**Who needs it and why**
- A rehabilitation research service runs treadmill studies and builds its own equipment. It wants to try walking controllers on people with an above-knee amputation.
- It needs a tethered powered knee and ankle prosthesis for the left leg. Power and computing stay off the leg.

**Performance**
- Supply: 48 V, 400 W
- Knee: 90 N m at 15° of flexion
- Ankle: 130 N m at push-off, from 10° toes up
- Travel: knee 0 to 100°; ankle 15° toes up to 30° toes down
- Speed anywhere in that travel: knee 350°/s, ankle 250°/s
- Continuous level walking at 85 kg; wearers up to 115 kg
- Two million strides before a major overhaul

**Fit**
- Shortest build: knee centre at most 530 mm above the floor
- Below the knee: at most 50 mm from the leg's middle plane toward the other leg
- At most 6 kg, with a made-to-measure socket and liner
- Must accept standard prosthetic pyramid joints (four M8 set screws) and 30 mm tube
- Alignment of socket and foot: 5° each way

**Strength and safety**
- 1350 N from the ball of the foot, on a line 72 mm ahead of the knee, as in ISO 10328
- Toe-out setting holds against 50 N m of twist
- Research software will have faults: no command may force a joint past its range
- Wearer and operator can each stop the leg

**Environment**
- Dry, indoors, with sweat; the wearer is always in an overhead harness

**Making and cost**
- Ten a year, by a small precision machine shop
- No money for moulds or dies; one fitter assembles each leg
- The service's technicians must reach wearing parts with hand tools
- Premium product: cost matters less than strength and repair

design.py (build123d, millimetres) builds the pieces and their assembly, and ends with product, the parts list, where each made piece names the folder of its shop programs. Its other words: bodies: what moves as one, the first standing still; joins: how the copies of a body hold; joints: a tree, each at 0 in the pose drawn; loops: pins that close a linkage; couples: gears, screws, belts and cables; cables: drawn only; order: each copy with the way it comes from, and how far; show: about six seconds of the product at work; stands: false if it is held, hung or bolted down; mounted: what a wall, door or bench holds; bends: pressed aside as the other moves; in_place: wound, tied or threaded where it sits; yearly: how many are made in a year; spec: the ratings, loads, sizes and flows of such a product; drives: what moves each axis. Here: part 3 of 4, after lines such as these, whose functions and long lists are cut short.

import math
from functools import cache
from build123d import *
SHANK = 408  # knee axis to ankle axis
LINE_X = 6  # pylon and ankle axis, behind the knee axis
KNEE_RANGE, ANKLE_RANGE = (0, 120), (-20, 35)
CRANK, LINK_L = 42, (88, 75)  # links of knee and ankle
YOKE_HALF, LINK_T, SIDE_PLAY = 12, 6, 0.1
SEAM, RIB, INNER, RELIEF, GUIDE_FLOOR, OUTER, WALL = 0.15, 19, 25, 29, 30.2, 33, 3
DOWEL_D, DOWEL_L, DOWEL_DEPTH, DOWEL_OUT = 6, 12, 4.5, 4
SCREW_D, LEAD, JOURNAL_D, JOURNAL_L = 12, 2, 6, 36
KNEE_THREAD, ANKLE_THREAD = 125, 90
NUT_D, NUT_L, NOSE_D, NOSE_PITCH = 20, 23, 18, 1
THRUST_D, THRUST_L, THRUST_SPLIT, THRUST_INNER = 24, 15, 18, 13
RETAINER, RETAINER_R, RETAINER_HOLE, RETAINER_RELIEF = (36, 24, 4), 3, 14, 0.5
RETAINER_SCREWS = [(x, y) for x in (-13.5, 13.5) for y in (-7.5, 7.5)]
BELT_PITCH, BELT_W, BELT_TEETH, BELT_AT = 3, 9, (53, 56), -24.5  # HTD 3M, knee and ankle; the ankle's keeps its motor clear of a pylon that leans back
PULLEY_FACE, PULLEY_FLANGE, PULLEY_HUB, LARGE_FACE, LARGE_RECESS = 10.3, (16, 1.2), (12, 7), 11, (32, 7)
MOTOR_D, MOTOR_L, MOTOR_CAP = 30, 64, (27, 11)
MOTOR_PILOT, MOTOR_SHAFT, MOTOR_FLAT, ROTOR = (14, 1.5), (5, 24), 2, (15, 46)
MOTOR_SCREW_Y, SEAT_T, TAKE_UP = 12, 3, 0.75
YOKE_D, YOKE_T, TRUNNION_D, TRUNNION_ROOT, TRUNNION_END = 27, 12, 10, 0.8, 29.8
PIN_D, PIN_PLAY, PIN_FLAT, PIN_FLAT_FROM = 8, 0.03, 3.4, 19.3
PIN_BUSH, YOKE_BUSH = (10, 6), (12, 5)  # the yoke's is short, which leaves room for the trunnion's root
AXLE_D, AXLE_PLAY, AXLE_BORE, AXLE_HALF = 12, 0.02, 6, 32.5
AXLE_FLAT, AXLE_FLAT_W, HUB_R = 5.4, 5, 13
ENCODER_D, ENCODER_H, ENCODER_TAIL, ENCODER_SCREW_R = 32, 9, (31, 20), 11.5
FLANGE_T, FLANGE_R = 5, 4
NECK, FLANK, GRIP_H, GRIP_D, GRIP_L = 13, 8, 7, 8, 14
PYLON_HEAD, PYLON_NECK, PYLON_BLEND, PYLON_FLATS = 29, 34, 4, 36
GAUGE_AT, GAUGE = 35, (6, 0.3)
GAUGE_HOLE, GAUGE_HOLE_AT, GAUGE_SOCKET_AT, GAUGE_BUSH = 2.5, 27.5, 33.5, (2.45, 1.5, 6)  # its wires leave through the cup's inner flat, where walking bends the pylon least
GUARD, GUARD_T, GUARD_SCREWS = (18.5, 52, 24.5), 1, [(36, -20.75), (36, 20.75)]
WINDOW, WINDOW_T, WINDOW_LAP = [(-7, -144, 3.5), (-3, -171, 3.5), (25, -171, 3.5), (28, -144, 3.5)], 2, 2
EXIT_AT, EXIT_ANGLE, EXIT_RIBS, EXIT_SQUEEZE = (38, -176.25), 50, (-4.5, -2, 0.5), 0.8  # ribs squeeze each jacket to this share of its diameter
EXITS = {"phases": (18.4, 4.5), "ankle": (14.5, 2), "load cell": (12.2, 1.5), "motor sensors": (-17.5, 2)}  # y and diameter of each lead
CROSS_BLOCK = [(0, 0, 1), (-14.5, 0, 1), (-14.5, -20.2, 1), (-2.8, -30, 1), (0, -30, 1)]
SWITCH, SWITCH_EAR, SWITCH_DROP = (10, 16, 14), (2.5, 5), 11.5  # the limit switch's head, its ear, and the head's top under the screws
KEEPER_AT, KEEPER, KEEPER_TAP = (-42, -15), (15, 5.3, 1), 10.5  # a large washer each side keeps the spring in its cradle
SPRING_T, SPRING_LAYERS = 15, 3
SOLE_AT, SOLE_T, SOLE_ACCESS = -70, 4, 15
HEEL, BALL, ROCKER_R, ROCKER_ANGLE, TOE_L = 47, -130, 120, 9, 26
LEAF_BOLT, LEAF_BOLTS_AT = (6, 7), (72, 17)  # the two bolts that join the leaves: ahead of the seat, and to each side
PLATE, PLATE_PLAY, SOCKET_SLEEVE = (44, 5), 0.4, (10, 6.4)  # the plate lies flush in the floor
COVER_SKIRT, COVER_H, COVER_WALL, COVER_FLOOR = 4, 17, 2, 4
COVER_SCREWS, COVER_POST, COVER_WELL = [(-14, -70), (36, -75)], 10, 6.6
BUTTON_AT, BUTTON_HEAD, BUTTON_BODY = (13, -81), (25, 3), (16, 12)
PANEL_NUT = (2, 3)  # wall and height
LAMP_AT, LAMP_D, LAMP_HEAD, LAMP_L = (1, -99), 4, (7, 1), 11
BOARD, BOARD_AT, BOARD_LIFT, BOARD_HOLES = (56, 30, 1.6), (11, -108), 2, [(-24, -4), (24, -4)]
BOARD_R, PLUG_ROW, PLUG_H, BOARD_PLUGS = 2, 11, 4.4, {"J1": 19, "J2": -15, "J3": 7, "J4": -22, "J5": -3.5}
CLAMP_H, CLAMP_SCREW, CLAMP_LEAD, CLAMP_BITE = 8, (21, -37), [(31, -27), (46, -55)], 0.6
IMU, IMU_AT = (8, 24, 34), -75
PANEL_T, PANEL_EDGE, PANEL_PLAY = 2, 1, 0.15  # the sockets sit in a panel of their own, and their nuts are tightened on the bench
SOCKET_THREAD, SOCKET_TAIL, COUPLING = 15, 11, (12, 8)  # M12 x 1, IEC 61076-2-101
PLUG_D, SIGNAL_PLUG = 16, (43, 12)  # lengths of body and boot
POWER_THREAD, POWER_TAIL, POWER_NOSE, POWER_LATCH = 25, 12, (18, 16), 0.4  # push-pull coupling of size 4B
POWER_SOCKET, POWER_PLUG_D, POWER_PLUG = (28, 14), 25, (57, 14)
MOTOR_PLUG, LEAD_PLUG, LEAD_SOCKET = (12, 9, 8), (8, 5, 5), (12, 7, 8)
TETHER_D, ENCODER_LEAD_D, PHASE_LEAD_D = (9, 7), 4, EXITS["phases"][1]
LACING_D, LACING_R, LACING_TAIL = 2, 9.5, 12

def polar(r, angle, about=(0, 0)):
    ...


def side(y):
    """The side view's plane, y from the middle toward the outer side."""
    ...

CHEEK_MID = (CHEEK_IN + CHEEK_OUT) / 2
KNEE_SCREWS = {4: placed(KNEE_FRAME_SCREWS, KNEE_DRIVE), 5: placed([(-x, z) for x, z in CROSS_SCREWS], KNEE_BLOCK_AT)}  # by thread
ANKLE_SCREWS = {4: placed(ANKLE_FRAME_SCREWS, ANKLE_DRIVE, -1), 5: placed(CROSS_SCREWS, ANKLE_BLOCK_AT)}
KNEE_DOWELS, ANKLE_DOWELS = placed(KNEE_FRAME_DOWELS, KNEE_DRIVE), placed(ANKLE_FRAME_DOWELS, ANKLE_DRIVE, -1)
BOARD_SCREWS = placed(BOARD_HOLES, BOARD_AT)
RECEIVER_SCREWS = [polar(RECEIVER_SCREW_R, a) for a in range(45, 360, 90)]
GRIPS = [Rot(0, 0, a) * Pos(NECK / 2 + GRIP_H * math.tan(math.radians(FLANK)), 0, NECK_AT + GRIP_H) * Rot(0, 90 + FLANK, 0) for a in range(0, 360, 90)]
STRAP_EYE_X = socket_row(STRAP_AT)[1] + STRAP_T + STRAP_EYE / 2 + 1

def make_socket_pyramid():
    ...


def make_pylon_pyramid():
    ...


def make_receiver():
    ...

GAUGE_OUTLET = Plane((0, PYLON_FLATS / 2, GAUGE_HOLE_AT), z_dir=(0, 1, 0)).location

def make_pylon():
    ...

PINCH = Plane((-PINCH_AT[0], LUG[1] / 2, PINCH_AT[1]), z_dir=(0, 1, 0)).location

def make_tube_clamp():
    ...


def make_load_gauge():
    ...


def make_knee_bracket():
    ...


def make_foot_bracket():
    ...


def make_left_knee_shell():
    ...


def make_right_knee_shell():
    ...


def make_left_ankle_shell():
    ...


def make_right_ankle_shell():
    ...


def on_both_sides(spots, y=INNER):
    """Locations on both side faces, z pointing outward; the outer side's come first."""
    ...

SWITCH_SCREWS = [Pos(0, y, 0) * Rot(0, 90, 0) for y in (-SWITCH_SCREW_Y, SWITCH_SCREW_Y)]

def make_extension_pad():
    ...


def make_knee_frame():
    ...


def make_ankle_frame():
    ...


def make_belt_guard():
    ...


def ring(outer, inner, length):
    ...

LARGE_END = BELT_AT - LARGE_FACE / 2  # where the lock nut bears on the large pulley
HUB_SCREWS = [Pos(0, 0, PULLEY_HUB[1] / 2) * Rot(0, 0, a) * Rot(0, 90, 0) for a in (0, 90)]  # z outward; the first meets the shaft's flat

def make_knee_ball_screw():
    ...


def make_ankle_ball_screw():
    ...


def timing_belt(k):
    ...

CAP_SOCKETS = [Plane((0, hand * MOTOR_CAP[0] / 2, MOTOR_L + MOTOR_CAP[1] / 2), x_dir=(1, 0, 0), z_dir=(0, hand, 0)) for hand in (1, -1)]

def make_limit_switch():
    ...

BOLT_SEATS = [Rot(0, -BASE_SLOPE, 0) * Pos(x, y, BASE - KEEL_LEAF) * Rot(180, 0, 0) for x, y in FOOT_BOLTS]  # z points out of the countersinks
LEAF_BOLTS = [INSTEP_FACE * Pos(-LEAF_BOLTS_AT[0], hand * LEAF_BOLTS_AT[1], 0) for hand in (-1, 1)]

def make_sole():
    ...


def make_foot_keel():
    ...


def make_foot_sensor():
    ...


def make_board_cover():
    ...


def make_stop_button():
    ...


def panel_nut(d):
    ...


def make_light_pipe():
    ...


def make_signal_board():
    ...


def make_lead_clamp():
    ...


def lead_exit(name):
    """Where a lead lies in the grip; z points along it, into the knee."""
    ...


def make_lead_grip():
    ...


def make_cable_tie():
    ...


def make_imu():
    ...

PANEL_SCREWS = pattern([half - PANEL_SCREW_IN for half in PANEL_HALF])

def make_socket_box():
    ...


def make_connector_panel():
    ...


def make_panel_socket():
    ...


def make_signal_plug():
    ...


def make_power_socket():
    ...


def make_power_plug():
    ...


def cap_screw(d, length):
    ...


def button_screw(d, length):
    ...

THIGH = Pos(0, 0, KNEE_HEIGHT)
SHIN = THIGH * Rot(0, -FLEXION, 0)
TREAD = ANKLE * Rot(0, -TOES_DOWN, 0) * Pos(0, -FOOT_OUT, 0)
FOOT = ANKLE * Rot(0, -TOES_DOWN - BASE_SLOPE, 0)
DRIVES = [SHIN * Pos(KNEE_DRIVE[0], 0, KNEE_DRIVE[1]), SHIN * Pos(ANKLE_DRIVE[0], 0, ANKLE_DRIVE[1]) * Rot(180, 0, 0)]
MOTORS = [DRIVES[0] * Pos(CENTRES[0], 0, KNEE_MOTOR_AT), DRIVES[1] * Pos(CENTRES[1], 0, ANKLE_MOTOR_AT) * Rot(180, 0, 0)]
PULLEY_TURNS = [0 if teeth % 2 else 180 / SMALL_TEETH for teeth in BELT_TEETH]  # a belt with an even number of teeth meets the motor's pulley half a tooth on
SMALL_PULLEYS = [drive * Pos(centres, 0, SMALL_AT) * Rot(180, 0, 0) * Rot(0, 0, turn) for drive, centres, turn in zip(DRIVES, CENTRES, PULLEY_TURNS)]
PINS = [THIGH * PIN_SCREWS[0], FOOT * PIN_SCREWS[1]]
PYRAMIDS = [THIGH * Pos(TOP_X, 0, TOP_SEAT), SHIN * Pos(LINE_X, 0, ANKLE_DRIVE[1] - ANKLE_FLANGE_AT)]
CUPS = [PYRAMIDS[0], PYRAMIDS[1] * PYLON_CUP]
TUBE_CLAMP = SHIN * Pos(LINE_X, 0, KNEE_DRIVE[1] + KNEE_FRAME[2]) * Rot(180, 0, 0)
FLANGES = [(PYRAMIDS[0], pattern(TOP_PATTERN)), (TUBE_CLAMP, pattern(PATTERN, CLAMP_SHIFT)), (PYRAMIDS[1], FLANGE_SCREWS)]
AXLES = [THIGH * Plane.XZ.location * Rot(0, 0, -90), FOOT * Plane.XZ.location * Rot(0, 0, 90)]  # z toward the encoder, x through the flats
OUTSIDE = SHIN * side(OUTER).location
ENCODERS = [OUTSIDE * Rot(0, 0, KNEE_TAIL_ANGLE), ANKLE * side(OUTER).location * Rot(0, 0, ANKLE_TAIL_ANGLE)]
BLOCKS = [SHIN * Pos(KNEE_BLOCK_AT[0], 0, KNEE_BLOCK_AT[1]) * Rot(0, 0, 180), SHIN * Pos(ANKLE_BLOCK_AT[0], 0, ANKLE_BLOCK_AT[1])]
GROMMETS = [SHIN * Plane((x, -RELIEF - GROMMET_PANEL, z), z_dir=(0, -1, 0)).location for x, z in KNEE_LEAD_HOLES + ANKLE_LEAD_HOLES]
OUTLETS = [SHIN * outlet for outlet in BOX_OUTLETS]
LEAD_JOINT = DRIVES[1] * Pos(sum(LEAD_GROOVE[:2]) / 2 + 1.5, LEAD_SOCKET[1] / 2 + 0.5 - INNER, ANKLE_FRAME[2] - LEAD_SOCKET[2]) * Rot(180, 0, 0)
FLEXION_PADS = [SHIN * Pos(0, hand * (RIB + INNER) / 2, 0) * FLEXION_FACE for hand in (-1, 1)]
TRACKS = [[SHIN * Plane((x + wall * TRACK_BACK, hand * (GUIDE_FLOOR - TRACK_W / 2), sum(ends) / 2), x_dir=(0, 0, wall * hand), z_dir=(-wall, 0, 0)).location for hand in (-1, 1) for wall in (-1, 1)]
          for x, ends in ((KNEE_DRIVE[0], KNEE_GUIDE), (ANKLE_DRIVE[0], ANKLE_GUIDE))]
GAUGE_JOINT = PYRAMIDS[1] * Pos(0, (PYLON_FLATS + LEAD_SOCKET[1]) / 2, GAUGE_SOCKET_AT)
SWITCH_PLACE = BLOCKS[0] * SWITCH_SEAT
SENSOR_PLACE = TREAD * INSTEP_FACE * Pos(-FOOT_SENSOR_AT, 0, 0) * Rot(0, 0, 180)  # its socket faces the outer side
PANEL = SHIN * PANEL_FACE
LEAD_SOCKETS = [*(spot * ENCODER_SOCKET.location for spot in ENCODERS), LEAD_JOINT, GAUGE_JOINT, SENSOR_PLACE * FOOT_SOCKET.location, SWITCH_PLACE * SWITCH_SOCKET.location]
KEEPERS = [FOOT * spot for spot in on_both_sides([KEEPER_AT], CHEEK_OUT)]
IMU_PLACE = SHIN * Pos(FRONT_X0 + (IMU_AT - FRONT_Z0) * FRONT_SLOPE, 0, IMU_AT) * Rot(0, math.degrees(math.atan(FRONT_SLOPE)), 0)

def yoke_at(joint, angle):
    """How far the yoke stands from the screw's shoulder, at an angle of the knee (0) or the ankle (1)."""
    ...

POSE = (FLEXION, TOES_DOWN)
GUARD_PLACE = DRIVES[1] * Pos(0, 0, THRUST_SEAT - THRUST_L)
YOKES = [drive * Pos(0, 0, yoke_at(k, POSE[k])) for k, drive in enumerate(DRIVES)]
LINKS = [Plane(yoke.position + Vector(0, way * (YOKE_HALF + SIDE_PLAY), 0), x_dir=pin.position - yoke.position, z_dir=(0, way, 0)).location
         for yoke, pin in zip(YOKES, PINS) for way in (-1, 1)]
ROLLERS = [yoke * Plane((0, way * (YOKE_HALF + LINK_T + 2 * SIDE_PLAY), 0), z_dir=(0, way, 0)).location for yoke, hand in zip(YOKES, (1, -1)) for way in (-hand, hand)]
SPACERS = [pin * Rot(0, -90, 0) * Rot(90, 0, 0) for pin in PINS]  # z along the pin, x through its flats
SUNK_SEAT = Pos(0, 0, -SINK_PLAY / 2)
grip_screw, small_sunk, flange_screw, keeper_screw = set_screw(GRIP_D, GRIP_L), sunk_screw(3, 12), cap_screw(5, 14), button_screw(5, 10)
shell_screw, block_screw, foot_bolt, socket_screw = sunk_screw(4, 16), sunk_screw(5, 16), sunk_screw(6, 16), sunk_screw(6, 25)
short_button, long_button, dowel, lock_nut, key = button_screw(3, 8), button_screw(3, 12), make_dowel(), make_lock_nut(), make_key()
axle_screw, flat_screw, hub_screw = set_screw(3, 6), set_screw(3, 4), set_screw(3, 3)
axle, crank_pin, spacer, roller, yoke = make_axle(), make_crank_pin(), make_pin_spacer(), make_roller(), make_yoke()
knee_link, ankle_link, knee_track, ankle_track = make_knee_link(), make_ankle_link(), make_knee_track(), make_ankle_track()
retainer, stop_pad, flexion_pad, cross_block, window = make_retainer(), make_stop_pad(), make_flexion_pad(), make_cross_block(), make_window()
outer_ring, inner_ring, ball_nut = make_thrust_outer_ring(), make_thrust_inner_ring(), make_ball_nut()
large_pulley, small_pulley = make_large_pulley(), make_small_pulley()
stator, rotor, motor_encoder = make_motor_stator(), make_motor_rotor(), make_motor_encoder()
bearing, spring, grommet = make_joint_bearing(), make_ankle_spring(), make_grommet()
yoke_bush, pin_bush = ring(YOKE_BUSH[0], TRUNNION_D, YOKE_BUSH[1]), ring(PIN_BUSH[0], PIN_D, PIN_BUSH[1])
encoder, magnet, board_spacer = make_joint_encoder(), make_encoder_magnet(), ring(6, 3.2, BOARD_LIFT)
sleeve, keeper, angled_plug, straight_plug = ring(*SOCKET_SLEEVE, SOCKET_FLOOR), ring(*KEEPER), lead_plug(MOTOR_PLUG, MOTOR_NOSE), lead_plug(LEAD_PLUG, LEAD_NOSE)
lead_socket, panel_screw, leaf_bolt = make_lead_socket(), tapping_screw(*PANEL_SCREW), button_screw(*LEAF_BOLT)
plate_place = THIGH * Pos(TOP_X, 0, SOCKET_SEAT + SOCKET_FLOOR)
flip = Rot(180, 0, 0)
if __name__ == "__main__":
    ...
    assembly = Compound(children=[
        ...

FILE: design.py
        PYRAMIDS[0] * make_receiver(),  # Receiver-1
        *[plate_place * Pos(x, y, PLATE[1]) * SUNK_SEAT * socket_screw for x, y in RECEIVER_SCREWS],  # Socket screw, thread lock
        PYRAMIDS[0] * make_socket_pyramid(),  # Socket pyramid-1
        PYRAMIDS[1] * make_pylon_pyramid(),  # Pylon pyramid-1
        TUBE_CLAMP * make_tube_clamp(),  # Tube clamp-1
        TUBE_CLAMP * PINCH * cap_screw(5, 25),  # Pinch screw, thread lock-1
        *[place * Pos(x, y, FLANGE_T) * flange_screw for place, spots in FLANGES for x, y in spots],  # Pyramid screw, thread lock
        *[place * grip * Pos(0, 0, GRIP_L) * grip_screw for place in CUPS for grip in GRIPS],  # Alignment screw, thread lock
        PYRAMIDS[1] * make_pylon(),  # Pylon-1
        PYRAMIDS[1] * Pos(0, 0, GAUGE_AT) * make_load_gauge(),  # Load cell gauge-1
        GAUGE_JOINT * lead_socket,  # Load cell socket-1
        PYRAMIDS[1] * GAUGE_OUTLET * flip * ring(*GAUGE_BUSH),  # Wire bush-1
        THIGH * make_knee_bracket(),  # Knee bracket-1
        FOOT * make_foot_bracket(),  # Foot bracket-1
        *[place * axle for place in AXLES],  # Axle
        *[place * Pos(AXLE_FLAT + 6, 0, z) * Rot(0, 90, 0) * axle_screw for place in AXLES for z in (-CHEEK_MID, CHEEK_MID)],  # Axle set screw, thread lock
        *[SHIN * Plane((x, hand * INNER, z), x_dir=(0, 0, 1), z_dir=(0, -hand, 0)).location * bearing for x, z in ((0, 0), (LINE_X, -SHANK)) for hand in (-1, 1)],  # Joint bearing
        *[place * crank_pin for place in SPACERS],  # Crank pin
        *[place * spacer for place in SPACERS],  # Pin spacer
        *[place * Pos(0, y, PIN_FLAT + 6) * axle_screw for place in PINS for y in (-CHEEK_MID, CHEEK_MID)],  # Pin set screw, thread lock
        *[place * knee_link for place in LINKS[:2]],  # Knee link
        *[place * ankle_link for place in LINKS[2:]],  # Ankle link
        *[place * Pos(0, 0, LINK_T - YOKE_BUSH[1]) * yoke_bush for place in LINKS],  # Yoke bush
        *[place * Pos(LINK_L[i // 2], 0, 0) * pin_bush for i, place in enumerate(LINKS)],  # Link bush
        *[place * yoke for place in YOKES],  # Yoke
        *[place * roller for place in ROLLERS],  # Track roller
        *[place * knee_track for place in TRACKS[0]],  # Knee track
        *[place * ankle_track for place in TRACKS[1]],  # Ankle track
        DRIVES[0] * make_knee_ball_screw(),  # Knee ball screw-1
        YOKES[0] * ball_nut,  # Knee ball nut, thread lock-1
        DRIVES[1] * make_ankle_ball_screw(),  # Ankle ball screw-1
        YOKES[1] * ball_nut,  # Ankle ball nut, thread lock-1
        DRIVES[0] * make_knee_frame(),  # Knee frame-1
        DRIVES[1] * make_ankle_frame(),  # Ankle frame-1
        *[place * Pos(0, 0, -THRUST_L) * outer_ring for place in DRIVES],  # Screw bearing outer ring
        *[place * Pos(0, 0, -THRUST_L) * inner_ring for place in DRIVES],  # Screw bearing inner ring
        *[place * retainer for place in DRIVES],  # Retainer
        *[place * Pos(x, y, RETAINER[2]) * SUNK_SEAT * small_sunk for place in DRIVES for x, y in RETAINER_SCREWS],  # Retainer screw, thread lock
        *[place * Pos(0, 0, RETAINER[2]) * stop_pad for place in DRIVES],  # Stop buffer
        *[place * key for place in DRIVES],  # Pulley key
        *[place * large_pulley for place in DRIVES],  # Screw pulley
        *[place * Pos(0, 0, LARGE_END) * flip * lock_nut for place in DRIVES],  # Lock nut, thread lock
        *[place * small_pulley for place in SMALL_PULLEYS],  # Motor pulley
        *[place * HUB_SCREWS[0] * Pos(0, 0, MOTOR_FLAT + 4) * flat_screw for place in SMALL_PULLEYS],  # Pulley set screw, thread lock
        *[place * HUB_SCREWS[1] * Pos(0, 0, MOTOR_SHAFT[0] / 2 + 3) * hub_screw for place in SMALL_PULLEYS],  # Second pulley set screw, thread lock
        DRIVES[0] * Pos(0, 0, BELT_AT) * timing_belt(0),  # Knee timing belt-1
        DRIVES[1] * Pos(0, 0, BELT_AT) * timing_belt(1),  # Ankle timing belt-1
        *[place * stator for place in MOTORS],  # Motor stator
        *[place * Rot(0, 0, turn) * rotor for place, turn in zip(MOTORS, PULLEY_TURNS)],  # Motor rotor
        *[place * motor_encoder for place in MOTORS],  # Motor encoder
        *[place * CAP_SOCKETS[0].location * angled_plug for place in MOTORS],  # Phase plug
        *[place * CAP_SOCKETS[1].location * angled_plug for place in MOTORS],  # Sensor plug
        *[place * Pos(0, y, -SEAT_T) * flip * short_button for place in MOTORS for y in (-MOTOR_SCREW_Y, MOTOR_SCREW_Y)],  # Motor screw, thread lock
        GUARD_PLACE * make_belt_guard(),  # Belt guard-1
        *[GUARD_PLACE * Pos(x, y, GUARD_T) * short_button for x, y in GUARD_SCREWS],  # Guard screw, thread lock
        SHIN * make_left_knee_shell(),  # Left knee shell-1
        SHIN * make_right_knee_shell(),  # Right knee shell-1
        SHIN * make_left_ankle_shell(),  # Left ankle shell-1
        SHIN * make_right_ankle_shell(),  # Right ankle shell-1
        *[SHIN * spot * SUNK_SEAT * shell_screw for spots in (KNEE_SCREWS, ANKLE_SCREWS) for spot in on_both_sides(spots[4], OUTER)],  # Shell screw, thread lock
        *[SHIN * spot * SUNK_SEAT * block_screw for spots in (KNEE_SCREWS, ANKLE_SCREWS) for spot in on_both_sides(spots[5], OUTER)],  # Block screw, thread lock
        *[SHIN * spot * Pos(0, 0, DOWEL_OUT - DOWEL_L) * dowel for spots in (KNEE_DOWELS, ANKLE_DOWELS) for spot in on_both_sides(spots)],  # Dowel
        *[place * cross_block for place in BLOCKS],  # Cross block
        BLOCKS[0] * Pos(CROSS_BLOCK[1][0] / 2, 0, 0) * make_extension_pad(),  # Extension buffer-1
        SWITCH_PLACE * make_limit_switch(),  # Limit switch-1
        *[SWITCH_PLACE * spot * Pos(0, 0, SWITCH_EAR[0]) * short_button for spot in SWITCH_SCREWS],  # Switch screw, thread lock
        *[place * flexion_pad for place in FLEXION_PADS],  # Flexion buffer
        *[SHIN * side(y).location * window for y in (OUTER - WINDOW_T, -OUTER)],  # Window
        *[place * encoder for place in ENCODERS],  # Joint encoder
        *[place * Pos(0, 0, AXLE_HALF) * magnet for place in AXLES],  # Joint encoder magnet
        *[place * Pos(0, y, ENCODER_H - 3) * long_button for place in ENCODERS for y in (-ENCODER_SCREW_R, ENCODER_SCREW_R)],  # Encoder screw, thread lock
        *[place * grommet for place in GROMMETS],  # Grommet
        SHIN * make_lead_grip(),  # Lead grip-1
        LEAD_JOINT * lead_socket,  # Ankle lead socket-1
        *[place * straight_plug for place in LEAD_SOCKETS],  # Lead plug
        OUTSIDE * make_lead_clamp(),  # Lead clamp-1
        OUTSIDE * Pos(*CLAMP_SCREW, CLAMP_H - 2) * button_screw(3, 10),  # Clamp screw, thread lock-1
        OUTSIDE * Pos(*BOARD_AT, BOARD_LIFT) * make_signal_board(),  # Signal board-1
        *[OUTSIDE * Pos(x, y, 0) * board_spacer for x, y in BOARD_SCREWS],  # Board spacer
        *[OUTSIDE * Pos(x, y, BOARD_LIFT + BOARD[2]) * short_button for x, y in BOARD_SCREWS],  # Board screw, thread lock
        OUTSIDE * make_board_cover(),  # Board cover-1
        *[OUTSIDE * Pos(x, y, COVER_FLOOR) * short_button for x, y in COVER_SCREWS],  # Cover screw, thread lock
        OUTSIDE * Pos(*BUTTON_AT, COVER_H) * make_stop_button(),  # Stop button-1

        OUTSIDE * Pos(*BUTTON_AT, COVER_H - COVER_WALL) * flip * panel_nut(BUTTON_BODY[0]),  # Stop button nut-1
        OUTSIDE * Pos(*LAMP_AT, COVER_H) * make_light_pipe(),  # Light pipe-1
        IMU_PLACE * make_imu(),  # Inertial sensor-1
        SHIN * make_cable_tie(),  # Cable tie-1
        SHIN * make_socket_box(),  # Connector box-1
        PANEL * Pos(0, 0, -PANEL_T) * make_connector_panel(),  # Connector panel-1
        *[PANEL * Pos(x, y) * panel_screw for x, y in PANEL_SCREWS],  # Panel screw
        OUTLETS[0] * make_panel_socket(),  # Signal socket-1
        OUTLETS[1] * make_power_socket(),  # Motor socket-1
        OUTLETS[0] * Pos(0, 0, -PANEL_T) * flip * panel_nut(SOCKET_THREAD),  # Socket nut-1
        OUTLETS[1] * Pos(0, 0, -PANEL_T) * flip * panel_nut(POWER_THREAD),  # Motor socket nut-1
        OUTLETS[0] * Pos(0, 0, 2) * make_signal_plug(),  # Signal plug-1
        OUTLETS[1] * Pos(0, 0, POWER_SOCKET[1]) * make_power_plug(),  # Motor plug-1
        *[FOOT * side((k - SPRING_LAYERS / 2) * SPRING_T).location * spring for k in range(SPRING_LAYERS)],  # Ankle spring block
        *[place * keeper for place in KEEPERS],  # Keeper washer
        *[place * Pos(0, 0, KEEPER[2]) * keeper_screw for place in KEEPERS],  # Keeper screw, thread lock
        TREAD * make_foot_keel(),  # Foot keel-1
        *[TREAD * place * leaf_bolt for place in LEAF_BOLTS],  # Leaf bolt
        TREAD * make_sole(),  # Sole-1
        *[TREAD * seat * SUNK_SEAT * foot_bolt for seat in BOLT_SEATS],  # Foot bolt, thread lock
        SENSOR_PLACE * make_foot_sensor(),  # Foot force sensor-1
    ])


# ======== The product
def at(place, x=0, y=0, z=0):
    return list((place * Pos(x, y, z)).position)


def way(place, x, y, z):
    return list(((place * Pos(x, y, z)).position - place.position).normalized())


FASTENERS = {"Socket screw": "ISO10642 M6x25", "Foot bolt": "ISO10642 M6x16", "Block screw": "ISO10642 M5x16", "Shell screw": "ISO10642 M4x16", "Retainer screw": "ISO10642 M3x12",
             "Pyramid screw": "ISO4762 M5x14", "Pinch screw": "ISO4762 M5x25", "Alignment screw": "ISO4026 M8x14", "Axle set screw": "ISO4026 M3x6", "Pin set screw": "ISO4026 M3x6",
             "Pulley set screw": "ISO4026 M3x4", "Second pulley set screw": "ISO4026 M3x3", "Keeper screw": "ISO7380 M5x10", "Encoder screw": "ISO7380 M3x12", "Clamp screw": "ISO7380 M3x10",
             "Motor screw": "ISO7380 M3x8", "Guard screw": "ISO7380 M3x8", "Board screw": "ISO7380 M3x8", "Cover screw": "ISO7380 M3x8", "Switch screw": "ISO7380 M3x8",
             "Lock nut": "ISO4032 M6x0.75"}


def named(name):
    """Every heel strike shakes the leg and both drives reverse, so every screw in metal, and the nose of each ball nut, is locked."""
    return f"{name}, thread lock" if name in FASTENERS or name.endswith("ball nut") else name


def copies(name, *numbers):
    return [f"{named(name)}-{n}" for n in numbers]


def share(name, k, count):
    """The kth set of so many copies."""
    return copies(name, *range(k * count + 1, (k + 1) * count + 1))


def made(name, material, finish, **more):
    return {name: {"folder": name.lower().replace(" ", "_"), "material": material, "finish": finish, **more}}


def bought(name, what, material, finish, grams, *threads, **more):
    return {named(name): {"bought": what, "material": material, "finish": finish, "grams": grams, **({"threads": list(threads)} if threads else {}), **more}}


def thread(male, d, pitch, start, end):
    return {"male": male, "d": d, "pitch": pitch, "from": list(start), "to": list(end)}


def put(names, source=None, travel=60):
    names = [names] if isinstance(names, str) else names
    return {"put": names, **({"from": source, "travel": travel} if source else {})}


def group(name, *steps):
    return {"group": name, "steps": list(steps)}


def cable(d, *legs, finish="black rubber"):
    """A cable through (body, place, points ...), smooth from point to point."""
    spots = [(body, Vector(at(place, *p))) for body, place, *points in legs for p in points]
    runs = [(b[1] - a[1]) for a, b in zip(spots, spots[1:])]
    heads = [(u.normalized() * v.length + v.normalized() * u.length).normalized() for u, v in zip(runs, runs[1:])]
    ends = [run.normalized() * (2 * run.normalized().dot(head)) - head for run, head in ((runs[0], heads[0]), (runs[-1], heads[-1]))]
    return {"d": d, "finish": finish, "through": [[body, list(p), list(h)] for (body, p), h in zip(spots, [ends[0], *heads, ends[1]])]}


LEFT, RIGHT, ACROSS = [0, -1, 0], [0, 1, 0], [0, -1, 0]
JOINTS, RANGES = ("knee", "ankle"), (KNEE_RANGE, ANKLE_RANGE)
ALLOY, SATIN, LINED = "aluminium 7075-T6", "aluminium", "mild steel strip with sintered bronze and PTFE lining"
MOTOR = "brushless motor 30 x 64, four poles, 200 W, 0.095 N m at 5 A, 0.6 N m peak, 22000 rpm at 48 V, with Hall sensors and encoder"
THRUST_BEARING = "double-row axial angular contact ball bearing ZKLN0624-2Z, 6 x 24 x 15, 6.9 kN"
JOINT_ENCODER = "absolute magnetic encoder 14 bit, with its magnet carrier"
KEEL = "low-profile carbon fibre prosthetic foot with a bolted heel leaf, size 22, for 115 kg, two M6 holes"
CABLE_SOCKET = "keyed cable socket, 8 contacts, 1 mm pitch, 1 A"
STOP_BUTTON = "latching stop button 16 mm, short body, normally closed, 36 V 2 A"

SOCKET_THREADS = [thread(True, SOCKET_THREAD, 1, (0, 0, 0), (0, 0, -8)), thread(False, COUPLING[0], 1, (0, 0, 2), (0, 0, 1 - COUPLING[1]))]
PLUG_THREAD = thread(True, COUPLING[0], 1, (0, 0, 0), (0, 0, -COUPLING[1]))


def screw_set(joint, length):
    name = f"ball screw and nut 12 x 2, thread {length} long, 3.9 kN, 6.4 kN static, end machined"
    return {**bought(f"{joint} ball screw", name, "bearing steel", "bright steel", round(0.8 * length) + 8, thread(True, SCREW_D, LEAD, (0, 0, 0), (0, 0, length)),
                     thread(True, JOURNAL_D, 0.75, (0, 0, -JOURNAL_L), (0, 0, LARGE_END + 1.5))),
            **bought(f"{joint} ball nut", name, "bearing steel", "grey steel", 45, thread(False, SCREW_D, LEAD, (0, 0, -YOKE_T / 2), (0, 0, YOKE_T / 2 + NUT_L)),
                     thread(True, NOSE_D, NOSE_PITCH, (0, 0, -YOKE_T / 2), (0, 0, YOKE_T / 2)))}


def links_of(k):
    return copies(f"{JOINTS[k].title()} link", 1, 2)


def tracks_of(k, hand):
    """The two tracks in a left (0) or right (1) shell."""
    return share(f"{JOINTS[k].title()} track", hand, 2)


def drive_bodies(k):
    joint, n = JOINTS[k], k + 1
    return {f"{joint} links": links_of(k) + share("Yoke bush", k, 2) + share("Link bush", k, 2),
            f"{joint} yoke": [f"Yoke-{n}", *copies(f"{joint.title()} ball nut", 1), *share("Track roller", k, 2)],
            f"{joint} screw": [f"{joint.title()} ball screw-1", f"Screw bearing inner ring-{n}", f"Pulley key-{n}", f"Screw pulley-{n}", *copies("Lock nut", n)],
            f"{joint} rotor": [f"Motor rotor-{n}", f"Motor pulley-{n}", *copies("Pulley set screw", n), *copies("Second pulley set screw", n)]}


def on_axle(k):
    return [f"{name}-{k + 1}" for name in ("Axle", "Crank pin", "Pin spacer", "Joint encoder magnet")] + share("Axle set screw", k, 2) + share("Pin set screw", k, 2)


def drive_joints(k):
    joint, along = JOINTS[k], way(DRIVES[k], 0, 0, 1)
    stroke = sorted(yoke_at(k, angle) - yoke_at(k, POSE[k]) for angle in RANGES[k])
    return [{"name": f"{joint} yoke", "type": "slide", "on": "shank", "moves": f"{joint} yoke", "at": at(YOKES[k]), "axis": along, "range": stroke},
            {"name": f"{joint} links", "type": "hinge", "on": ("thigh", "foot")[k], "moves": f"{joint} links", "at": at(PINS[k]), "axis": ACROSS},
            {"name": f"{joint} screw", "type": "hinge", "on": "shank", "moves": f"{joint} screw", "at": at(DRIVES[k]), "axis": along},
            {"name": f"{joint} rotor", "type": "hinge", "on": "shank", "moves": f"{joint} rotor", "at": at(MOTORS[k]), "axis": along}]


def drive_couples(k):
    joint, n = JOINTS[k], k + 1
    return [{"follows": f"{joint} screw", "drive": f"{joint} yoke", "ratio": -360 / LEAD, "between": [f"{joint.title()} ball screw-1", *copies(f"{joint.title()} ball nut", 1)], "unit": True},
            {"follows": f"{joint} rotor", "drive": f"{joint} screw", "between": [f"Motor pulley-{n}", f"Screw pulley-{n}"], "belt": f"{joint.title()} timing belt-1"}]


def drive_joins(k):
    n, frame, shells = k + 1, f"{JOINTS[k].title()} frame-1", [f"{hand} {JOINTS[k]} shell-1" for hand in ("Left", "Right")]
    # Bushes are sold oversize for their H7 seats, and are drawn at the size that they take once pressed in
    return [*[[bearing, shell, "press"] for bearing, shell in zip(share("Joint bearing", k, 2), shells)],
            *[[dowel, frame, "press"] for dowel in share("Dowel", k, 4)],
            *[[bush, eye, "press"] for name in ("Yoke bush", "Link bush") for bush, eye in zip(share(name, k, 2), links_of(k))],
            *[[strip, shell, "glue"] for hand, shell in enumerate(shells) for strip in tracks_of(k, hand)],
            *[[f"{name}-{n}", f"Motor encoder-{n}", "snap"] for name in ("Phase plug", "Sensor plug")], [f"Lead plug-{n}", f"Joint encoder-{n}", "snap"],
            # Retaining compound fills the crank pin's play in the cheeks, so that it doesn't fret
            [f"Crank pin-{n}", ("Knee bracket-1", "Foot bracket-1")[k], "glue"],
            [f"Stop buffer-{n}", f"Retainer-{n}", "glue"], [f"Joint encoder magnet-{n}", f"Axle-{n}", "glue"]]


def belt_steps(k):
    """Pulleys, belt and motor. The belts are endless, and never pass a flange while taut; the motor is drawn back in its slots last."""
    n, up, down = k + 1, way(DRIVES[k], 0, 0, 1), way(DRIVES[k], 0, 0, -1)
    motor = [f"Motor stator-{n}", f"Motor rotor-{n}", f"Motor encoder-{n}"]
    pulley = group(f"{JOINTS[k]} pulley", put(f"Motor pulley-{n}"), put(copies("Pulley set screw", n), way(SMALL_PULLEYS[k], 1, 0, 0), 10),
                   put(copies("Second pulley set screw", n), way(SMALL_PULLEYS[k], 0, 1, 0), 10))
    belt = {"put": [f"{JOINTS[k].title()} timing belt-1"], "in_place": "wound"}
    if k == 0:  # the belt is laid round both loose pulleys, and the three slide onto their shafts together
        return [pulley, group("knee belt", put("Screw pulley-1"), belt, put("@knee pulley", down, 20))], [put(motor, up, 40), put(share("Motor screw", 0, 2), down, 45), put("@knee belt", down, 40), put(copies("Lock nut", 1), down, 25)]
    # The belt slides onto the large pulley. The motor comes down 10 nearer to the screw, which leaves 18 of slack to hook its pulley in
    return ([pulley, group("ankle motor", put(motor), put("@ankle pulley", up, 25))],
            [put("Screw pulley-2", down, 40), put(copies("Lock nut", 2), down, 25), belt,
             {"put": ["@ankle motor"], "path": [[10 * v for v in way(DRIVES[1], -1, 0, 0)], [40 * v for v in down]]}, put(share("Motor screw", 1, 2), up, 45),
             put("Belt guard-1", up, 10), put(copies("Guard screw", 1, 2), up, 15)])


def motor_plugs(k):
    return [put(f"Phase plug-{k + 1}", RIGHT, 10), put(f"Sensor plug-{k + 1}", LEFT, 10)]


def plug_in(n):
    return put(f"Lead plug-{n}", way(LEAD_SOCKETS[n - 1], 0, 0, 1), 8)


def module_steps(k):
    """How the knee (0) or the ankle (1) goes together."""
    joint, n, drive, bracket = JOINTS[k], k + 1, DRIVES[k], (THIGH, FOOT)[k]
    title, up, down, rear, near = joint.title(), way(drive, 0, 0, 1), way(drive, 0, 0, -1), way(drive, 1, 0, 0), LEFT
    links = [group(f"link {2 * k + i + 1}", put(eye), put(copies("Yoke bush", 2 * k + i + 1) + copies("Link bush", 2 * k + i + 1), (LEFT, RIGHT)[i], 10)) for i, eye in enumerate(links_of(k))]
    keepers = [put(f"{named(name)}-{i + 1}", source, 15) for i, source in enumerate((LEFT, RIGHT)) for name in ("Keeper washer", "Keeper screw")]
    fittings = ([put("Socket pyramid-1", [0, 0, 1], 20), put(share("Pyramid screw", 0, 4), [0, 0, 1], 20)], [*(put(layer, LEFT, 55) for layer in SPRING), *keepers])[k]
    on_left = ([put("Flexion buffer-1", RIGHT, 30), put("Window-1", LEFT, 10), put("Grommet-1", LEFT, 10)], [put("Grommet-2", LEFT, 10)])[k]
    on_right = ([put("Flexion buffer-2", LEFT, 30), put("Window-2", RIGHT, 10)], [])[k]
    aside, in_frame = belt_steps(k)
    return [
        *links, *aside,
        group(f"{joint} screw", put([f"{title} ball screw-1", *copies(f"{title} ball nut", 1)]), put(f"Yoke-{n}", down, 130)),
        group(f"{joint} bracket", put(("Knee bracket-1", "Foot bracket-1")[k]), put(f"Axle-{n}", near, 70),
              put(share("Axle set screw", k, 2), way(AXLES[k], 1, 0, 0), 15), *fittings),
        group(f"left {joint} shell", put(f"Left {joint} shell-1"), put(f"Joint bearing-{2 * k + 1}", RIGHT, 40), put(tracks_of(k, 0), RIGHT, 35), *on_left),
        group(f"right {joint} shell", put(f"Right {joint} shell-1"), put(f"Joint bearing-{2 * k + 2}", LEFT, 40), put(tracks_of(k, 1), LEFT, 35), *on_right),
        group(joint,
              put(f"{title} frame-1"), put(share("Dowel", 2 * k, 2), LEFT, 12), put(share("Dowel", 2 * k + 1, 2), RIGHT, 12),
              put([f"Screw bearing outer ring-{n}", f"Screw bearing inner ring-{n}"], up, 20), put(f"Retainer-{n}", up, 10),
              put(share("Retainer screw", k, 4), up, 15), put(f"Stop buffer-{n}", up, 10), put(f"@{joint} screw", up, 50),
              {"put": [f"Pulley key-{n}"], "path": [[3 * v for v in rear], [35 * v for v in down]]}, *in_frame,
              *(motor_plugs(0), [])[k],
              put(("Tube clamp-1", "Pylon pyramid-1")[k], down, 20), put(share("Pyramid screw", n, 4), down, 30), *([], [put("Ankle lead socket-1", down, 15)])[k],
              put(f"@link {2 * k + 1}", LEFT, 25), put(f"@link {2 * k + 2}", RIGHT, 25),
              put(f"Pin spacer-{n}", way(bracket, 1, 0, 0), 25), put(f"@{joint} bracket", way(bracket, 0, 0, (1, -1)[k]), 90), put(f"Crank pin-{n}", LEFT, 55),
              put(share("Pin set screw", k, 2), way(PINS[k], 0, 0, 1), 15), put(f"Track roller-{2 * k + 1}", LEFT, 20), put(f"Track roller-{2 * k + 2}", RIGHT, 20),
              put(f"@left {joint} shell", LEFT, 70), put(share("Shell screw", 2 * k, 3), LEFT, 20),
              put(("@extension stop", "Cross block-2")[k], RIGHT, 70), put(share("Block screw", 2 * k, 2), LEFT, 20), 
              *([put("@connector box", RIGHT, 70), put("Lead grip-1", RIGHT, 70)], [])[k],
              put(f"@right {joint} shell", RIGHT, 70), put(share("Shell screw", 2 * k + 1, 3) + share("Block screw", 2 * k + 1, 2), RIGHT, 20),
              put(f"Joint encoder magnet-{n}", near, 15), put(f"Joint encoder-{n}", near, 15), put(share("Encoder screw", k, 2), near, 20),
              plug_in(n), *(KNEE_FITTINGS, FOOT_FITTINGS)[k])]


def grip_steps(k):
    return [put(screw, way(CUPS[k] * grip, 0, 0, 1), 15) for screw, grip in zip(share("Alignment screw", k, 4), GRIPS)]


REARWARD, UPWARD, OUTWARD, FOOT_DOWN = way(SHIN, 1, 0, 0), way(SHIN, 0, 0, 1), way(OUTLETS[0], 0, 0, 1), way(FOOT, 0, 0, -1)
SPRING = share("Ankle spring block", 0, SPRING_LAYERS)
KNEE_FITTINGS = [put(copies("Board spacer", 1, 2), LEFT, 10), put("Signal board-1", LEFT, 10), put(copies("Board screw", 1, 2), LEFT, 15), put("@cover", LEFT, 25),
                 put(copies("Cover screw", 1, 2), LEFT, 30), put("Lead clamp-1", LEFT, 15), put(copies("Clamp screw", 1), LEFT, 20),
                 put("Inertial sensor-1", way(IMU_PLACE, -1, 0, 0), 15), {"put": ["Cable tie-1"], "in_place": "tied"}]
FOOT_FITTINGS = [put("@foot", FOOT_DOWN, 40), put(copies("Foot bolt", 1, 2), FOOT_DOWN, 40), plug_in(5)]


# Supply rails and leads. Amplifiers, relay, brake resistor and computer stand in an earthed cabinet beside the treadmill.
# Only isolated extra-low voltage reaches the leg, so its metal needs no earth; the tether's screens lie on the plugs' shells, and are earthed in the cabinet.
#   48 V, fused at 15 A for each of two amplifiers; each gives three phases of 24 A at most, held to 6 A root mean square, or 7.5 A for five minutes
#      -> motor tether (6 x 1.5 mm2) -> motor socket (24 A a contact) -> 3 x 1.5 mm2 -> phase plugs (30 A) of knee motor and ankle motor.
#      What the motors brake goes into the resistor. They shed their heat through their frames into the shells, and so bear 6 A where free air allows 5.
#      Each amplifier has limits of its own, on its motor's encoder, zeroed by the joint's: whatever the computer asks, it holds the joint to its rated speed,
#      and brakes at up to 24 A to stand at either end of the range. It isn't enabled until they are set.
#   5 V, fused at 0.5 A: signal tether -> signal socket -> both motors' Hall sensors and encoders (10 signals back to their amplifiers) and the signal board (J1).
#   3.3 V, 0.1 A, from the board's regulator: ankle encoder and foot force sensor (J3), inertial sensor (J4), load cell gauge (J5); RS-485 to the computer.
#   The knee encoder has a 5 V lead of its own to the cabinet. There are no brakes and no fans.
#   Stop loop, 24 V 20 mA: cabinet relay -> mushroom stop on the treadmill's rail -> signal tether -> J1 -> J2 -> stop button. Open, it cuts both amplifiers, shorts the windings and halts the treadmill.
#   Knee limit switch, 24 V 5 mA: the knee amplifier's limit input -> signal socket, pin 17 -> switch -> ground. Open, it has the amplifier brake at 24 A, whatever the computer asks.
# Each lead is made up with its latching plugs, which pass the grommets, and is laid in before the right shell closes; inside the knee, dabs of glue keep it in the corners.
# Four leads cross from the knee's lead grip to ankle and pylon, each with a loop that gives 20 or more for alignment, toe-out and height. The leg parts at their four plugs.
TETHER = [(67, 0, 145), (STRAP_EYE_X + 1, 0, 180), (STRAP_EYE_X + 2, 0, 212), (86, 0, 236), (135, 0, 248),
          (250, 0, 264), (316, 0, 275), (390, 0, 301), (464, 0, 346), (501, 0, 388), (532, 0, 494)]
TIED_RUN = Vector(TETHER[6]) - Vector(TETHER[4])
LACING = THIGH * Plane(TETHER[5], x_dir=TIED_RUN.cross(Vector(0, -1, 0)), z_dir=TIED_RUN).location
SIGNAL_END, MOTOR_END = 2 + sum(SIGNAL_PLUG), POWER_SOCKET[1] + sum(POWER_PLUG)
SWAY = (0, -26, 0)  # of the loop where it nears the strap


def board_plug(name):
    return BOARD_AT[0] + BOARD_PLUGS[name], -OUTER - BOARD_LIFT - BOARD[2] - PLUG_H, BOARD_AT[1] + PLUG_ROW


def beside(points, x, y, z):
    return [(p[0] + x, p[1] + y, p[2] + z) for p in points]


def hanging(x, y, z):
    """A cable of the tether, from the end of its loop through the strap's eye."""
    return beside([*beside(TETHER[:1], *SWAY), *TETHER[1:]], x, y, z)


def from_socket(k, down, across):
    """Where a lead leaves the tail of the signal (0) or the motor (1) socket."""
    return "shank", OUTLETS[k], (down, across, -(SOCKET_TAIL, POWER_TAIL)[k])


def to_motor(k, plug):
    """Where a lead enters the phase (0) or the sensor (1) plug of a motor from below."""
    y, z = (MOTOR_CAP[0] + MOTOR_PLUG[2]) / 2, MOTOR_L + (MOTOR_CAP[1] - MOTOR_PLUG[1]) / 2
    return "shank", MOTORS[k], (0, (y, -y)[plug], z)


def lead_end(k, body="shank"):
    """Where a lead enters one of the small plugs."""
    return body, LEAD_SOCKETS[k], (0, 0, LEAD_PLUG[2])


def gripped(name, before, after, end):
    """A lead that leaves the knee through the grip, and goes on in a loop."""
    return cable(EXITS[name][1], *before, ("shank", SHIN * lead_exit(name), *[(0, 0, EXIT_RIBS[1] + u) for u in (5, 0, -5)]), ("shank", SHIN, *after), end)


CABLES = [
    # From boot to strap each is 50 or more longer than the straight knee needs, bends included
    cable(TETHER_D[0], ("shank", OUTLETS[1], (0, 0, MOTOR_END), (0, 0, MOTOR_END + 14)), ("shank", SHIN, (159, -112, -126), (160, -144, -114), (157, -163, -85), (148, -160, -50), (139, -128, -10)),
          ("thigh", THIGH, *hanging(1, 3.5, 0))),
    cable(TETHER_D[1], ("shank", OUTLETS[0], (0, 0, SIGNAL_END), (0, 0, SIGNAL_END + 26)), ("shank", SHIN, (155, -97, -150), (165, -128, -134), (163, -156, -105), (157, -170, -70), (145, -160, -37), (136, -130, -1)),
          ("thigh", THIGH, *hanging(1, -4.5, 0))),
    cable(ENCODER_LEAD_D, lead_end(0), ("shank", SHIN, (32, -35.4, -28.5), (38.5, -35.1, -41), (45.5, -35.3, -54), (53, -38, -69), (69, -44, -113), (98, -66, -140), (126, -102, -134),
                                            (144, -138, -110), (148, -157, -80), (140, -154, -46), (132, -124, -9)),
          ("thigh", THIGH, *hanging(-5, 0, -1)[:2], *beside(TETHER[2:7], -4.5, 0, 3), (382, 0, 310), (438, 0, 354), (482, 0, 408), (520, 0, 494))),
    # The lacing cord that ties them into one bundle
    cable(LACING_D, ("thigh", LACING, *[(*polar(LACING_R, a), a / 180) for a in range(-450, -89, 45)], (LACING_R + LACING_TAIL, -LACING_R, 0)), finish="black fabric"),
    # Phases of the knee motor and the ankle motor, then their Hall sensors and encoders
    cable(PHASE_LEAD_D, from_socket(1, -3, 0), ("shank", SHIN, (57, 8, -119.5), (47, 15.5, -112), (38.5, 18.3, -98)), to_motor(0, 0)),
    gripped("phases", [from_socket(1, 4, 0), ("shank", SHIN, (59, 5.5, -134), (52.5, 13, -147), (49.4, 16.5, -160), (44.7, 18.3, -167.8))],
            [(28, 20, -191.5), (18, 26, -202), (14.5, 30.5, -222.5), (27, 28, -235), (41, 23, -232.5), (48.8, 18.7, -220.5), (47.1, 17.5, -206.5)], to_motor(1, 0)),
    cable(2, from_socket(0, -3, 0), ("shank", SHIN, (62, -0.6, -145), (55, -3.5, -140), (50.5, -12, -128), (43, -17, -108)), to_motor(0, 1)),
    gripped("motor sensors", [from_socket(0, 3, 0), ("shank", SHIN, (62, -1.5, -153.5), (54.7, -5.7, -157), (49, -14, -163.5), (44, -17, -169.3))],
            [(28.5, -17.5, -191), (25.5, -17.5, -202.5), (31.3, -17.5, -210.5), (41.1, -17.5, -210), (45.1, -17.5, -203.7)], to_motor(1, 1)),
    # The limit switch's lead, down the front wall and along the frame
    cable(1.5, lead_end(5), ("shank", SHIN, (-16.5, -1.5, -41.5), (-23, -11, -50), (-24.8, -20, -64), (-23, -23.5, -90), (-21.5, -23.7, -112), (-20, -23.7, -131), (-14, -23.8, -140.5),
                             (-2, -23.8, -141.6), (24, -23.6, -141.5), (42, -22.5, -141), (50, -14, -147), (55, -3, -151), (62, 2, -150)), from_socket(0, 0, 2.5)),
    # The board's leads: supply and bus, the ankle's sensors, load cell, inertial sensor, stop button
    cable(2, from_socket(0, 0, -2), ("shank", SHIN, (61, -3, -148.4), (54, -6.3, -145), (50, -15.5, -134), (42, -21, -116), (33.3, -20.8, -100), (31.2, -23.8, -92), (30.7, -30, -89.3), (30.5, -37.5, -91),
                                     board_plug("J1"))),
    gripped("ankle", [("shank", SHIN, board_plug("J3"), (23.5, -39.3, -92.3), (26.7, -34.8, -89.7), (27.6, -29.8, -89.2), (27.9, -24, -91), (30, -19.8, -99), (38, -19.5, -119), (48, -14, -139),
                       (52.5, -2, -150), (50, 9, -160), (44.5, 14, -168.5))],
            [(28, 14.5, -191), (28, 14, -208), (34, 13.2, -224), (28.5, 13.7, -235), (17.7, 15.3, -233), (17.8, 17.4, -221), (28.3, 18.3, -219), (35, 19.2, -229.5), (34.5, 21, -243)], lead_end(2)),
    gripped("load cell", [("shank", SHIN, board_plug("J5"), (16, -41, -92.5), (23.6, -37.5, -88), (26.5, -30, -85.5), (26, -24.2, -87.3), (26, -21.3, -97), (35, -23.5, -116), (46, -17.5, -141),
                           (50.5, -6, -155), (48.5, 6, -163), (44, 11.6, -169))],
            [(27.5, 12.5, -190), (20, 16, -202), (10.3, 19.3, -212), (0, 19.2, -216), (-6, 19.7, -208), (0, 21.3, -202), (8, 22.4, -207.5), (6.3, 21.7, -219)], lead_end(3)),
    # The gauge's own wires, bonded down in the pylon's bore and led through a bush to its socket
    cable(1, ("shank", PYRAMIDS[1], (0, 11.7, GAUGE_AT + 3), (0, 8.6, GAUGE_AT - 3.5), (0, 12, GAUGE_HOLE_AT + 0.1), (0, 15, GAUGE_HOLE_AT), (0, PYLON_FLATS / 2, GAUGE_HOLE_AT))),
    cable(1.5, ("shank", SHIN, board_plug("J4"), (-13, -39, -90), (-17, -35.5, -85.2), (-22, -34.4, -84), (-28, -33.2, -83.7), (-32, -26, -83), (-32.5, -IMU[1] / 2, -82))),
    cable(1.5, ("shank", SHIN, board_plug("J2"), (-3, -41, -88), (5, -40.5, -82))),
    # The two tails of the ankle lead socket: to the ankle encoder's plug, and to the foot sensor's. Both cross to the outer side under the belt guard
    cable(2, ("shank", LEAD_JOINT, (-2.5, -0.5, -LEAD_SOCKET[2])),
          ("shank", SHIN, (32, 20.5, -283), (32, 20.5, -302), (32.5, 19.3, -309.5), (34.5, 8, -314), (34.5, -9, -314.5), (33, -19.5, -319),
           (32, -21.2, -328), (30.5, -23, -339), (29.5, -29.7, -343.5), (27.5, -35.5, -348), (22.5, -37.5, -361)), lead_end(1)),
    cable(2, ("shank", LEAD_JOINT, (-0.5, 2, -LEAD_SOCKET[2])),
          ("shank", SHIN, (34, 23, -283), (33.5, 23.3, -303), (31.5, 22.7, -311), (29, 13, -316.5), (28, -6, -317.5), (28.5, -22.5, -322),
           (27.7, -23, -335.5), (27.8, -29.3, -341.4), (23, -35.8, -343.8), (8, -36.5, -348), (-11, -36.5, -353), (-25, -34, -365)),
          ("foot", FOOT, (-51, -30, -2), (-57, -31, -26), (-52.5, -29.5, -41.5)), lead_end(4, "foot")),
]

# The forefoot's load goes from the ball of the foot toward the hip: as in ISO 10328, its line passes 72 ahead of the knee
FOREFOOT, LOAD_AT_KNEE = at(TREAD, BALL, 0, SOLE_AT), 72

product = {
    "name": "Tethered powered knee and ankle prosthesis",
    "yearly": 10,
    "pieces": {
        **made("Socket", "PA12", "#a9c0fa paint"),
        **made("Socket plate", ALLOY, SATIN),
        **made("Receiver", ALLOY, SATIN),
        **made("Socket pyramid", "alloy steel 42CrMo4", "nickel"),
        **made("Pylon pyramid", "alloy steel 42CrMo4", "nickel"),
        **made("Pylon", ALLOY, SATIN),
        **made("Tube clamp", ALLOY, SATIN),
        **made("Knee bracket", ALLOY, SATIN),
        **made("Foot bracket", ALLOY, SATIN),
        **made("Axle", "stainless steel 420", "stainless steel"),
        **made("Crank pin", "stainless steel 420", "stainless steel"),
        **made("Pin spacer", "stainless steel 303", "stainless steel"),
        **made("Knee link", ALLOY, "black anodised aluminium"),
        **made("Ankle link", ALLOY, "black anodised aluminium"),
        **made("Yoke", "case-hardening steel 16MnCr5", "bright steel", threads=[thread(False, NOSE_D, NOSE_PITCH, (0, 0, -YOKE_T / 2), (0, 0, YOKE_T / 2))]),
        **made("Knee track", "stainless spring steel 301", "stainless steel"),
        **made("Ankle track", "stainless spring steel 301", "stainless steel"),
        **made("Knee frame", ALLOY, SATIN),
        **made("Ankle frame", ALLOY, SATIN),
        **made("Retainer", "alloy steel 42CrMo4", "blackened steel"),
        **made("Belt guard", "aluminium 5052-H32", SATIN),
        **made("Stop buffer", "rubber NBR", "black rubber"),
        **made("Left knee shell", ALLOY, SATIN),
        **made("Right knee shell", ALLOY, SATIN),
        **made("Left ankle shell", ALLOY, SATIN),
        **made("Right ankle shell", ALLOY, SATIN),
        **made("Cross block", ALLOY, SATIN),
        **made("Extension buffer", "rubber NBR", "black rubber"),
        **made("Flexion buffer", "rubber NBR", "black rubber"),
        **made("Window", "acrylic", "#4a4e50 plastic"),
        **made("Lead clamp", "PA12", "black plastic"),
        **made("Signal board", "FR4", "green"),
        **made("Board cover", "PA12", "#d8dadc paint"),
        **made("Connector box", "PA12", "#55584f plastic"),
        **made("Connector panel", "aluminium 5052-H32", "dark grey anodised aluminium"),
        **made("Lead grip", "PA12", "black plastic"),
        **made("Ankle spring block", "rubber NR", "#c4aaa2 rubber"),
        **made("Sole", "rubber NR", "black rubber"),
        **bought("Liner", "transfemoral suction liner with a sealing ring, fabric-faced silicone 3 mm, trimmed to length", "silicone", "#1c2233 rubber", 430),
        **bought("Tether strap", "hook-and-loop cinch strap with cable loop, 21 wide", "webbing", "black fabric", 12, flexible=True),
        **bought("Suction valve", "prosthetic one-way expulsion valve, 8 mm stem", "ABS", "white plastic", 2),
        **bought("Foot keel", KEEL, "carbon fibre composite", "#2c2c30 plastic", 184, *[thread(False, LEAF_BOLT[0], 1, at(place), at(place, z=-LEAF_BOLT[1] - 0.5)) for place in LEAF_BOLTS]),
        **bought("Leaf bolt", KEEL, "stainless steel 303", "stainless steel", 3, thread(True, LEAF_BOLT[0], 1, (0, 0, 0), (0, 0, -LEAF_BOLT[1]))),  # into the lower leaf's bonded nut
        # The pylon's gauge measures the load through the whole stance; the sensor on the foot's upper leaf reads its bending, and so tells heel from toe
        **bought("Foot force sensor", "bonded strain sensor with amplifier and socket, 3.3 V, 3000 microstrain each way", "epoxy", "grey plastic", 2),
        **bought("Load cell gauge", "foil strain gauge full bridge, 350 ohm, grids at 90 degrees, on a band 6 wide", "polyimide", "brown plastic", 0.2),
        **bought("Limit switch", "flat inductive proximity switch with socket, 3 mm range, two-wire, normally closed, 24 V, 3 kHz", "PA6", "black plastic", 5),
        **bought("Inertial sensor", "nine-axis inertial sensor module, 3.3 V, 34 x 24 x 8", "ABS", "black plastic", 10),
        **screw_set("Knee", KNEE_THREAD),
        **screw_set("Ankle", ANKLE_THREAD),
        **bought("Motor stator", MOTOR, "steel", "#b4b3ae paint", 225, *[thread(False, 3, 0.5, (0, y, 0), (0, y, 6.5)) for y in (-MOTOR_SCREW_Y, MOTOR_SCREW_Y)]),
        **bought("Motor rotor", MOTOR, "steel", "bright steel", 70),
        **bought("Motor encoder", MOTOR, "PA6", "black plastic", 10),
        **bought("Screw bearing outer ring", THRUST_BEARING, "bearing steel", "bright steel", 17),
        **bought("Screw bearing inner ring", THRUST_BEARING, "bearing steel", "bright steel", 13),
        **bought("Joint bearing", "flanged composite bush 12 x 14 x 9, flange 20", LINED, "tin-plated steel", 4),
        **bought("Track roller", "sealed needle track roller RNA22/6-2RSR, 10 x 19 x 11.8, greased for life, 3.9 kN, 3.7 kN static", "bearing steel", "bright steel", 18),
        **bought("Yoke bush", "wrapped composite bush 10 x 12 x 5", LINED, "tin-plated steel", 1.3),
        **bought("Link bush", "wrapped composite bush 8 x 10 x 6", LINED, "tin-plated steel", 1.2),
        **bought("Screw pulley", "timing pulley HTD 3M, 42 teeth, 9 mm belt, no flanges, bore 6 and keyway to order", "aluminium 6061", "aluminium", 23),
        **bought("Motor pulley", "timing pulley HTD 3M, 14 teeth, 9 mm belt, bore 5", "aluminium 6061", "aluminium", 5,
                 *[thread(False, 3, 0.5, at(hole, z=MOTOR_SHAFT[0] / 2), at(hole, z=PULLEY_HUB[0] / 2)) for hole in HUB_SCREWS]),
        **{name: entry for joint, teeth in zip(JOINTS, BELT_TEETH) for name, entry in bought(
            f"{joint.title()} timing belt", f"timing belt HTD 3M, 3 mm pitch, 9 wide, endless, {teeth * BELT_PITCH} long, {teeth} teeth", "rubber", "black rubber", 3.5, flexible=True).items()},
        **bought("Pulley key", "parallel key DIN 6885 B 2 x 2 x 8", "steel C45", "bright steel", 0.25),
        **bought("Joint encoder", JOINT_ENCODER, "PA6", "black plastic", 12),
        **bought("Joint encoder magnet", JOINT_ENCODER, "aluminium", "aluminium", 2),
        **bought("Board spacer", "round spacer M3 x 2, bore 3.2, outside 6, nylon", "PA6", "white plastic", 0.05),
        **bought("Stop button", STOP_BUTTON, "PA6", "#4b4e4e plastic", 8, thread(True, BUTTON_BODY[0], 1, (0, 0, 0), (0, 0, -8))),
        **bought("Stop button nut", "slotted round panel nut M16x1, 20 wide, 3 thick, brass", "brass", "nickel", 3, thread(False, BUTTON_BODY[0], 1, (0, 0, 0), (0, 0, PANEL_NUT[1]))),
        **bought("Light pipe", "panel light pipe 4 x 11, smoked", "PC", "#26302e plastic", 0.2),
        **bought("Cable tie", "cable tie 4.8 x 370, nylon, 220 N", "PA6", "black plastic", 2.4, flexible=True),
        **bought("Signal socket", "circular connector M12 A, 17 pins, panel, front mount M15x1 with two flats, 30 V, 1.5 A", "brass", "nickel", 14, *SOCKET_THREADS),
        **bought("Motor socket", "push-pull circular connector 4B, 6 live contacts, 24 A, screen on the shell, panel M25x1 with two flats", "aluminium 6061", "nickel", 30,
                 thread(True, POWER_THREAD, 1, (0, 0, 0), (0, 0, -9))),
        **bought("Motor socket nut", "slotted round panel nut M25x1, 29 wide, 3 thick, brass", "brass", "nickel", 4, thread(False, POWER_THREAD, 1, (0, 0, 0), (0, 0, PANEL_NUT[1]))),
        **bought("Socket nut", "slotted round panel nut M15x1, 19 wide, 3 thick, brass", "brass", "nickel", 3, thread(False, SOCKET_THREAD, 1, (0, 0, 0), (0, 0, PANEL_NUT[1]))),
        **bought("Signal plug", "circular cable plug M12 A, 17 pins, straight, moulded on, 30 V, 1.5 A", "brass", "#c9ccc4 paint", 28, PLUG_THREAD),
        **bought("Motor plug", "push-pull circular cable plug 4B, 6 live contacts, 24 A, screen on the shell, with collet and bend relief", "aluminium 6061", "#c9ccc4 paint", 55),
        **bought("Phase plug", "keyed angled motor plug with two latches, 3 contacts, 30 A", "PA6", "black plastic", 2),
        **bought("Sensor plug", "keyed angled plug with two latches, 8 contacts, 1 A", "PA6", "black plastic", 1),
        **bought("Lead plug", "keyed plug with two latches, 8 contacts, 1 mm pitch, 1 A", "PA6", "black plastic", 0.4),
        **bought("Ankle lead socket", CABLE_SOCKET, "PA6", "black plastic", 0.8),
        **bought("Load cell socket", CABLE_SOCKET, "PA6", "black plastic", 0.8),
        **bought("Wire bush", "insulating sleeving 2.5 x 1.5, nylon, cut 6 long", "PA6", "white plastic", 0.02),
        **bought("Socket sleeve", "round spacer M6 x 9, bore 6.4, outside 10, stainless steel", "stainless steel 303", "stainless steel", 3.3),
        **bought("Keeper washer", "large or penny washer ISO7093 M5, 15 x 1, zinc steel", "steel", "zinc steel", 1.2),
        **bought("Grommet", "rubber grommet for a 14 mm hole, 14 x 10, 1.5 mm panel", "rubber", "black rubber", 1.1, flexible=True),
        **bought("Dowel", "hardened dowel pin 6 m6 x 12, steel, ISO 8734", "hardened steel, 60 HRC", "bright steel", 2.7),
        "Panel screw": {"bought": "TAPPING 2.9x9.5", "finish": "zinc steel"},
        **{named(name): {"bought": size, "finish": "zinc steel"} for name, size in FASTENERS.items()},
    },
    "bodies": {
        "thigh": ["Socket-1", "Knee bracket-1", *on_axle(0)],
        "shank": ["Left knee shell-1", "Right knee shell-1", "Left ankle shell-1", "Right ankle shell-1", "Knee frame-1", "Ankle frame-1", "Pylon-1", "Tube clamp-1", "Pylon pyramid-1",
                  "Load cell gauge-1", "Knee timing belt-1", "Ankle timing belt-1", "Belt guard-1", "Extension buffer-1", "Lead clamp-1", "Signal board-1", "Board cover-1",
                  "Stop button-1", "Stop button nut-1", "Light pipe-1", "Inertial sensor-1", "Cable tie-1", "Connector box-1", "Signal socket-1", "Motor socket-1", "Socket nut-1",
                  "Motor socket nut-1", "Signal plug-1", "Motor plug-1", "Ankle lead socket-1", "Load cell socket-1", "Wire bush-1", "Limit switch-1", "Lead grip-1", "Connector panel-1",
                  *copies("Lead plug", 1, 2, 3, 4, 6), *share("Panel screw", 0, 4),
                  *copies("Clamp screw", 1), *copies("Pinch screw", 1), *copies("Pyramid screw", *range(5, 13)), *share("Alignment screw", 1, 4), *share("Shell screw", 0, 12),
                  *share("Block screw", 0, 8), *share("Dowel", 0, 8), *share("Retainer screw", 0, 8), *share("Motor screw", 0, 4), *share("Encoder screw", 0, 4),
                  *share("Joint bearing", 0, 4), *share("Knee track", 0, 4), *share("Ankle track", 0, 4),
                  *[copy for name in ("Screw bearing outer ring", "Retainer", "Stop buffer", "Flexion buffer", "Motor stator", "Motor encoder", "Phase plug", "Sensor plug", "Cross block",
                                      "Window", "Grommet", "Joint encoder", "Board spacer", "Board screw", "Cover screw", "Guard screw", "Switch screw")
                    for copy in copies(name, 1, 2)]],
        "foot": ["Foot bracket-1", *SPRING, "Foot keel-1", *copies("Leaf bolt", 1, 2), "Sole-1", "Foot force sensor-1", "Lead plug-5", *copies("Foot bolt", 1, 2),
                 *copies("Keeper washer", 1, 2), *copies("Keeper screw", 1, 2), *on_axle(1)],
        **drive_bodies(0), **drive_bodies(1),
    },
    "joins": [*drive_joins(0), *drive_joins(1),
              # The liner's ring is squeezed in the socket, and suction holds it there; the strap closes by hook and loop
              ["Liner-1", "Socket-1", "press"], ["Receiver-1", "Socket-1", "glue"], ["Tether strap-1", "Socket-1", "tie"], ["Suction valve-1", "Socket-1", "glue"],
              ["Pylon-1", "Tube clamp-1", "clamp"], ["Load cell gauge-1", "Pylon-1", "glue"], ["Motor plug-1", "Motor socket-1", "snap"],
              ["Ankle lead socket-1", "Ankle frame-1", "glue"], ["Load cell socket-1", "Pylon-1", "glue"], ["Wire bush-1", "Pylon-1", "glue"],
              *[[f"Lead plug-{n}", socket, "snap"] for n, socket in enumerate(("Ankle lead socket-1", "Load cell socket-1", "Foot force sensor-1", "Limit switch-1"), 3)],
              ["Flexion buffer-1", "Left knee shell-1", "glue"], ["Flexion buffer-2", "Right knee shell-1", "glue"],
              ["Extension buffer-1", "Cross block-1", "glue"], ["Window-1", "Left knee shell-1", "glue"],
              ["Window-2", "Right knee shell-1", "glue"], ["Light pipe-1", "Board cover-1", "glue"], ["Inertial sensor-1", "Left knee shell-1", "glue"],
              ["Cable tie-1", "Left knee shell-1", "tie"],
              *[[layer, "Foot bracket-1", "glue"] for layer in SPRING], *[[*pair, "glue"] for pair in zip(SPRING, SPRING[1:])],
              ["Sole-1", "Foot keel-1", "glue"], ["Foot force sensor-1", "Foot keel-1", "glue"]],
